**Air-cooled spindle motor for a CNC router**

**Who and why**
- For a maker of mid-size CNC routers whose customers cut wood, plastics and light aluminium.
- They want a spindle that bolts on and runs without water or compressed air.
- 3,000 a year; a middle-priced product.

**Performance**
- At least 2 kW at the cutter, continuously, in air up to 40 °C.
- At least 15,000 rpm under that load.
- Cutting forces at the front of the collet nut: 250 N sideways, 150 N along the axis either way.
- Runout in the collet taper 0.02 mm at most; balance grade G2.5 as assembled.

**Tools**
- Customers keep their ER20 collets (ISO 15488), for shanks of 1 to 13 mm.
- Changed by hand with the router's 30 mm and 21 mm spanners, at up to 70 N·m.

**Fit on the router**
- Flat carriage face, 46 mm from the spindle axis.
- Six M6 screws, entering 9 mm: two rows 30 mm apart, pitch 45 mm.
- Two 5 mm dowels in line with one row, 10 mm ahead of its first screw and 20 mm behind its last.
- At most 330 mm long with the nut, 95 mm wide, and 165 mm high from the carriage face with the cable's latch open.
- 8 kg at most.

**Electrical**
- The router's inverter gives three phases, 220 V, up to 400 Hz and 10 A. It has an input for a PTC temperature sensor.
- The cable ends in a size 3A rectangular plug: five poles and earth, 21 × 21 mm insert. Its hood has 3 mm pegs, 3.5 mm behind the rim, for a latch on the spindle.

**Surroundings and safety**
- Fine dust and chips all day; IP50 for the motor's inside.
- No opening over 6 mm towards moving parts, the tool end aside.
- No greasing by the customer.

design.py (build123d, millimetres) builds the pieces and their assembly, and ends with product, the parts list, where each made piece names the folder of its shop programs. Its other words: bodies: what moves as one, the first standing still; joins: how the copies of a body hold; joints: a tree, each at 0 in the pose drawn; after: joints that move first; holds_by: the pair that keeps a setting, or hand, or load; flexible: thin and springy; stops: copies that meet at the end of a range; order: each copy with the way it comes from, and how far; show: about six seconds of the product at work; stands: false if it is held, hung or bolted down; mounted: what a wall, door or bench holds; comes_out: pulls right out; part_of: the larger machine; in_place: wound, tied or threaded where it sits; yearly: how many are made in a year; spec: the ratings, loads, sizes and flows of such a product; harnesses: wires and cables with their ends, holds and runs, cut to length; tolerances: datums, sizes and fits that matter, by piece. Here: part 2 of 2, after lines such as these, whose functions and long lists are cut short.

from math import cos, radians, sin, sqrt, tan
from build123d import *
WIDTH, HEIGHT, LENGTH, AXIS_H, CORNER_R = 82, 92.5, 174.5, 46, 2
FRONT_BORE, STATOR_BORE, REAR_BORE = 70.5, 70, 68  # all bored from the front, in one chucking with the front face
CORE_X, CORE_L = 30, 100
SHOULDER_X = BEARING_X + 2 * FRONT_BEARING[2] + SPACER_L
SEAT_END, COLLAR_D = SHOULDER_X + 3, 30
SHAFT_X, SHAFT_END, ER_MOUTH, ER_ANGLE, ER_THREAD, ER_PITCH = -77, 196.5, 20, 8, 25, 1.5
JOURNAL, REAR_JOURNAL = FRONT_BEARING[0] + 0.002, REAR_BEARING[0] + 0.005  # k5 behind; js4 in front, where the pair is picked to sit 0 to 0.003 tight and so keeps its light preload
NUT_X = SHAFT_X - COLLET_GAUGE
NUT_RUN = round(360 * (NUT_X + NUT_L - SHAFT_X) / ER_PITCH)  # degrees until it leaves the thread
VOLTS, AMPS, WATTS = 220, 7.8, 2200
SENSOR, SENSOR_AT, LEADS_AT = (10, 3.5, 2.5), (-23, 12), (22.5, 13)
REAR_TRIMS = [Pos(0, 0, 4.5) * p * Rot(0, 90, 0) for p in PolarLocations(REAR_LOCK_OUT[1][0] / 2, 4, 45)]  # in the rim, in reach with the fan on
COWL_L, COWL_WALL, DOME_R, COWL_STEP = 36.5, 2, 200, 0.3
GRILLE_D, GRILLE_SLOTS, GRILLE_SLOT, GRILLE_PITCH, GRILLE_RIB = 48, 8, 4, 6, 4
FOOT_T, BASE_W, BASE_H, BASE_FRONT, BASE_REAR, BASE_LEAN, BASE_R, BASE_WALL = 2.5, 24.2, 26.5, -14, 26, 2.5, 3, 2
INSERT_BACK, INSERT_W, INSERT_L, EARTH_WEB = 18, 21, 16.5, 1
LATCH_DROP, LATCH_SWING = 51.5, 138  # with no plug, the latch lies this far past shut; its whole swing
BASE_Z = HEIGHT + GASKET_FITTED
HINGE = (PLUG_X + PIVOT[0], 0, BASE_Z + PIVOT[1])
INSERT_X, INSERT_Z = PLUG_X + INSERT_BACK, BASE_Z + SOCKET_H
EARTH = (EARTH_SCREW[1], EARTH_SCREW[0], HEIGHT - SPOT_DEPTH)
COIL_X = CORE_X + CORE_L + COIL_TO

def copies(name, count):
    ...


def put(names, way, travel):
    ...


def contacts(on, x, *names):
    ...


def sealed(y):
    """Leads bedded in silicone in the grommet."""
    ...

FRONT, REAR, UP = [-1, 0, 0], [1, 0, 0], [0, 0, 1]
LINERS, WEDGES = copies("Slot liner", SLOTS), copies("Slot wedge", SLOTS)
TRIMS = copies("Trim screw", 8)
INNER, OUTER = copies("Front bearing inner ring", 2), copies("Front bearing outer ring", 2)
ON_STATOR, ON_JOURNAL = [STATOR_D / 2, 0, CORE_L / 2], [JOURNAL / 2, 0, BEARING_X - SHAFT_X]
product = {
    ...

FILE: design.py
    "bodies": {
        "frame": ["Housing-1"],
        "rotor": ["Shaft-1", "Rotor core-1", "Rotor cage-1", *INNER, "Inner spacer-1", "Front locknut-1", "Rear bearing inner ring-1", "Rear locknut-1",
                  "Fan hub-1", "Fan-1", "Fan washer-1", "Fan screw-1", *TRIMS],
        "nut": ["Collet nut-1", "Collet-1"],
        "latch": ["Latch-1"],
    },
    "joins": [
        ["Stator core-1", "Housing-1", "press"], ["Rotor core-1", "Shaft-1", "press"],  # shrunk
        ["Rotor cage-1", "Rotor core-1", "overmould"], ["Fan-1", "Fan hub-1", "overmould"],
        *[[name, "Stator core-1", "glue"] for name in LINERS],  # impregnating varnish
        *[["Winding-1", name, "glue"] for name in [*LINERS, *WEDGES, "Thermistor-1"]],
        *[[name, "Front locknut-1" if k < 4 else "Rear locknut-1", "glue"] for k, name in enumerate(TRIMS)],  # thread adhesive
        *[[name, "Shaft-1", "glue"] for name in ("Front locknut-1", "Rear locknut-1", "Fan screw-1")], ["Front cap-1", "Front seat-1", "glue"],  # thread adhesive
        *[[name, "Housing-1", "glue"] for name in copies("Front screw", 4) + copies("Rear screw", 4) + copies("Cowl screw", 4) + copies("Base screw", 2)],  # thread adhesive
        ["Plug seal-1", "Contact insert-1", "press"], ["Collet-1", "Collet nut-1", "snap"], ["Grommet-1", "Housing-1", "press"],
        *[[name, "Connector base-1", "press"] for name in copies("Pivot pin", 2)],
        ["Rating label-1", "Housing-1", "glue"], ["Arrow label-1", "Housing-1", "glue"],
    ],
    "joints": [
        {"name": "spin", "type": "hinge", "on": "frame", "moves": "rotor", "at": [0, 0, AXIS_H], "axis": FRONT},
        {"name": "unscrew", "type": "screw", "on": "rotor", "moves": "nut", "at": [SHAFT_X, 0, AXIS_H], "axis": FRONT, "pitch": ER_PITCH, "range": [0, NUT_RUN], "comes_out": True},
        {"name": "latch", "type": "hinge", "on": "frame", "moves": "latch", "at": HINGE, "axis": [0, -1, 0], "range": [0, LATCH_SWING], "holds_by": "hand"},
    ],
    "stops": [{"joint": "unscrew", "at": 0, "between": ["Collet-1", "Shaft-1"]},
              {"joint": "latch", "at": 0, "between": ["Latch-1", "Housing-1"]}, {"joint": "latch", "at": LATCH_SWING, "between": ["Latch-1", "Connector base-1"]}],
    "harnesses": [  # each lead has a loop in the base, so that the insert is wired 45 behind its seat
        {"name": "Phases", "after": "Connector base-1",
         "ends": {"coil": {"on": "Winding-1", "by": "lead", "at": [COIL_X, LEADS_AT[0], AXIS_H + LEADS_AT[1]], "out": REAR, "row": [0, -0.5, 0.87], "pitch": 2.2},
                  "plug": contacts("Contact insert-1", INSERT_X, "U", "V", "W")},
         "holds": {"seal": sealed(1.8)},
         "runs": [{"via": ["coil", 44, [159, 18, 62], [157, 4, 68], "seal"], "cover": "sleeve"},
                  ["seal", 66, [151, -1, 98], [143, -2, 102], [142, -2, 111], [150, -1, 114], "plug"]],
         "wires": [[net, f"coil.{k}", f"plug.{net}", f"1 mm2 PTFE {colour}", AMPS] for k, net, colour in ((1, "V", "black"), (2, "W", "grey"), (3, "U", "brown"))]},
        {"name": "Sensor", "after": "Connector base-1",
         "ends": {"ptc": {"on": "Thermistor-1", "by": "lead", "at": [COIL_X + SENSOR[2], SENSOR_AT[0], AXIS_H + SENSOR_AT[1]], "out": REAR, "row": [0, 1, 0], "pitch": 1.2},
                  "plug": contacts("Contact insert-1", INSERT_X, "T1", "T2")},
         "holds": {"seal": sealed(-2.8)},
         "runs": [{"via": ["ptc", 40, [157, -19, 62], [155, -8, 70], "seal"], "cover": "sleeve"},
                  ["seal", 66, [151, -6, 97], [142, -7, 100], [141, -7, 112], [150, -7, 113], [156, -6, 104], "plug"]],
         "wires": [["T1", "ptc.2", "plug.T1", "AWG26 PTFE blue", 0.01], ["T2", "ptc.1", "plug.T2", "AWG26 PTFE blue", 0.01]]},
        {"name": "Earth", "after": "Earth screw-1",
         "ends": {"stud": {"on": "Earth screw-1", "by": "ring M4", "at": [EARTH[0], EARTH[1], EARTH[2] + 0.5], "out": [0.87, 0.5, 0], "row": UP},
                  "plug": contacts("Earth contact-1", INSERT_X - EARTH_WEB, "PE")},
         "runs": [["stud", 66, [157, 7.5, 98], [151, 7.5, 102], [142, 7, 102], [141, 6, 113], [151, 5, 115], [157, 1, 111], "plug"]],
         "wires": [["PE", "stud.1", "plug.PE", "1 mm2 PTFE green-yellow"]]},
    ],
    "spec": {  # fed with three phases at 300 Hz by an inverter, which holds the fuses and the overload trip
        "volts": VOLTS, "watts": WATTS, "ip": 50, "size": [COWL_L + LENGTH - NUT_X, WIDTH, BASE_Z + BASE_H], "grams": 7000,
        "mates": [["Shaft-1", "ER20 chuck"], ["Collet nut-1", "ER20 nut"], ["Housing-1", "M6"]],
        "loads": [{"on": "Shaft-1", "newtons": 300, "way": [0, 1, 0], "at": [SHAFT_X, 0, AXIS_H]},
                  {"on": "Shaft-1", "newtons": 200, "way": REAR, "at": [SHAFT_X, 0, AXIS_H]}, {"joint": "spin", "newton_metres": 1.17},
                  {"joint": "unscrew", "newton_metres": 80}, {"joint": "latch", "newtons": 100}],
        "flows": [{"of": "air", "bar": 0.007, "in": [LENGTH + COWL_L - 2, 10, AXIS_H + GRILLE_PITCH * 1.5], "out": [2, -32, AXIS_H + 36], "bore": 4}],
    },
    "tolerances": {  # the stator's shrink fit grips until the thermistor trips; the front journal is 25 js4
        "Housing": {"features": [{"at": [0, STATOR_BORE / 2, CORE_X + CORE_L / 2], "size": "JS7"}]},
        "Stator core": {"datums": [ON_STATOR], "features": [{"at": ON_STATOR, "size": [0, 0.019]}]},
        "Shaft": {"datums": [[(JOURNAL + COLLAR_D) / 4, 0, SHOULDER_X - SHAFT_X], ON_JOURNAL], "features": [{"at": ON_JOURNAL, "size": [-0.005, 0.001]}]},
    },
    "order": [
        {"put": ["Housing-1"]},
        {"group": "stator", "steps": [
            {"put": ["Stator core-1"]}, put(LINERS, REAR, 110), put(WEDGES, REAR, 110),  # the wedges are drawn in together with the coils
            {"put": ["Winding-1"], "in_place": "wound"}, put("Thermistor-1", REAR, 10)]},
        put("@stator", FRONT, 170), put("Grommet-1", UP, 20),
        put("Toothed washer-1", UP, 10), put("Earth screw-1", UP, 15), put("Gasket-1", UP, 10),
        put("Connector base-1", UP, 30), put(copies("Base screw", 2), UP, 35),  # the leads are threaded while the housing is open
        {"group": "insert", "steps": [{"put": ["Contact insert-1", "Earth contact-1"]}, put("Plug seal-1", REAR, 15)]},
        put("@insert", REAR, 30), put("Retaining screw-1", UP, 10),
        {"group": "rotor", "steps": [{"put": ["Rotor core-1"]}, put("Rotor cage-1", REAR, 120)]},  # cast in
        {"group": "cartridge", "steps": [
            {"put": ["Shaft-1"]}, put("@rotor", REAR, 180), put("Front seat-1", FRONT, 95), put([INNER[1], OUTER[1]], FRONT, 90),
            put(["Inner spacer-1", "Outer spacer-1"], FRONT, 80), put([INNER[0], OUTER[0]], FRONT, 70), put("Front cap-1", FRONT, 60), put("Front locknut-1", FRONT, 60)]},
        put("@cartridge", FRONT, 200), put(copies("Front screw", 4), FRONT, 60),
        put("Rear seat-1", REAR, 40), put(copies("Rear screw", 4), REAR, 20), put("Wave spring-1", REAR, 35),
        put(["Rear bearing inner ring-1", "Rear bearing outer ring-1"], REAR, 30), put("Rear locknut-1", REAR, 25),
        {"group": "fan", "steps": [{"put": ["Fan hub-1"]}, put("Fan-1", REAR, 15)]},  # moulded on
        put("@fan", REAR, 15), put("Fan washer-1", REAR, 10), put("Fan screw-1", REAR, 20),
        put(TRIMS[:4], FRONT, 15),  # the spindle is run up, and the whole rotor is trimmed to G2.5 in these two planes
        *[put(name, [0, p.position.X, p.position.Y], 10) for name, p in zip(TRIMS[4:], REAR_TRIMS)],
        put("Cowl-1", REAR, 40), put(copies("Cowl screw", 4), REAR, 50),
        put("Latch-1", REAR, 30), put("Pivot pin-1", [0, 1, 0], 10), put("Pivot pin-2", [0, -1, 0], 10),
        put(["Rating label-1", "Arrow label-1"], UP, 10),
        {"group": "chuck", "steps": [{"put": ["Collet nut-1"]}, put("Collet-1", REAR, 25)]},  # tilted in under the lip
        put("@chuck", FRONT, 30),
    ],
    "show": [{"move": {"latch": LATCH_DROP}, "seconds": 0.7}, {"move": {"unscrew": 1080}, "seconds": 1.2}, {"move": {"unscrew": 0}, "seconds": 1.2},
             {"move": {"spin": 2160}, "seconds": 3, "steady": True}],
}
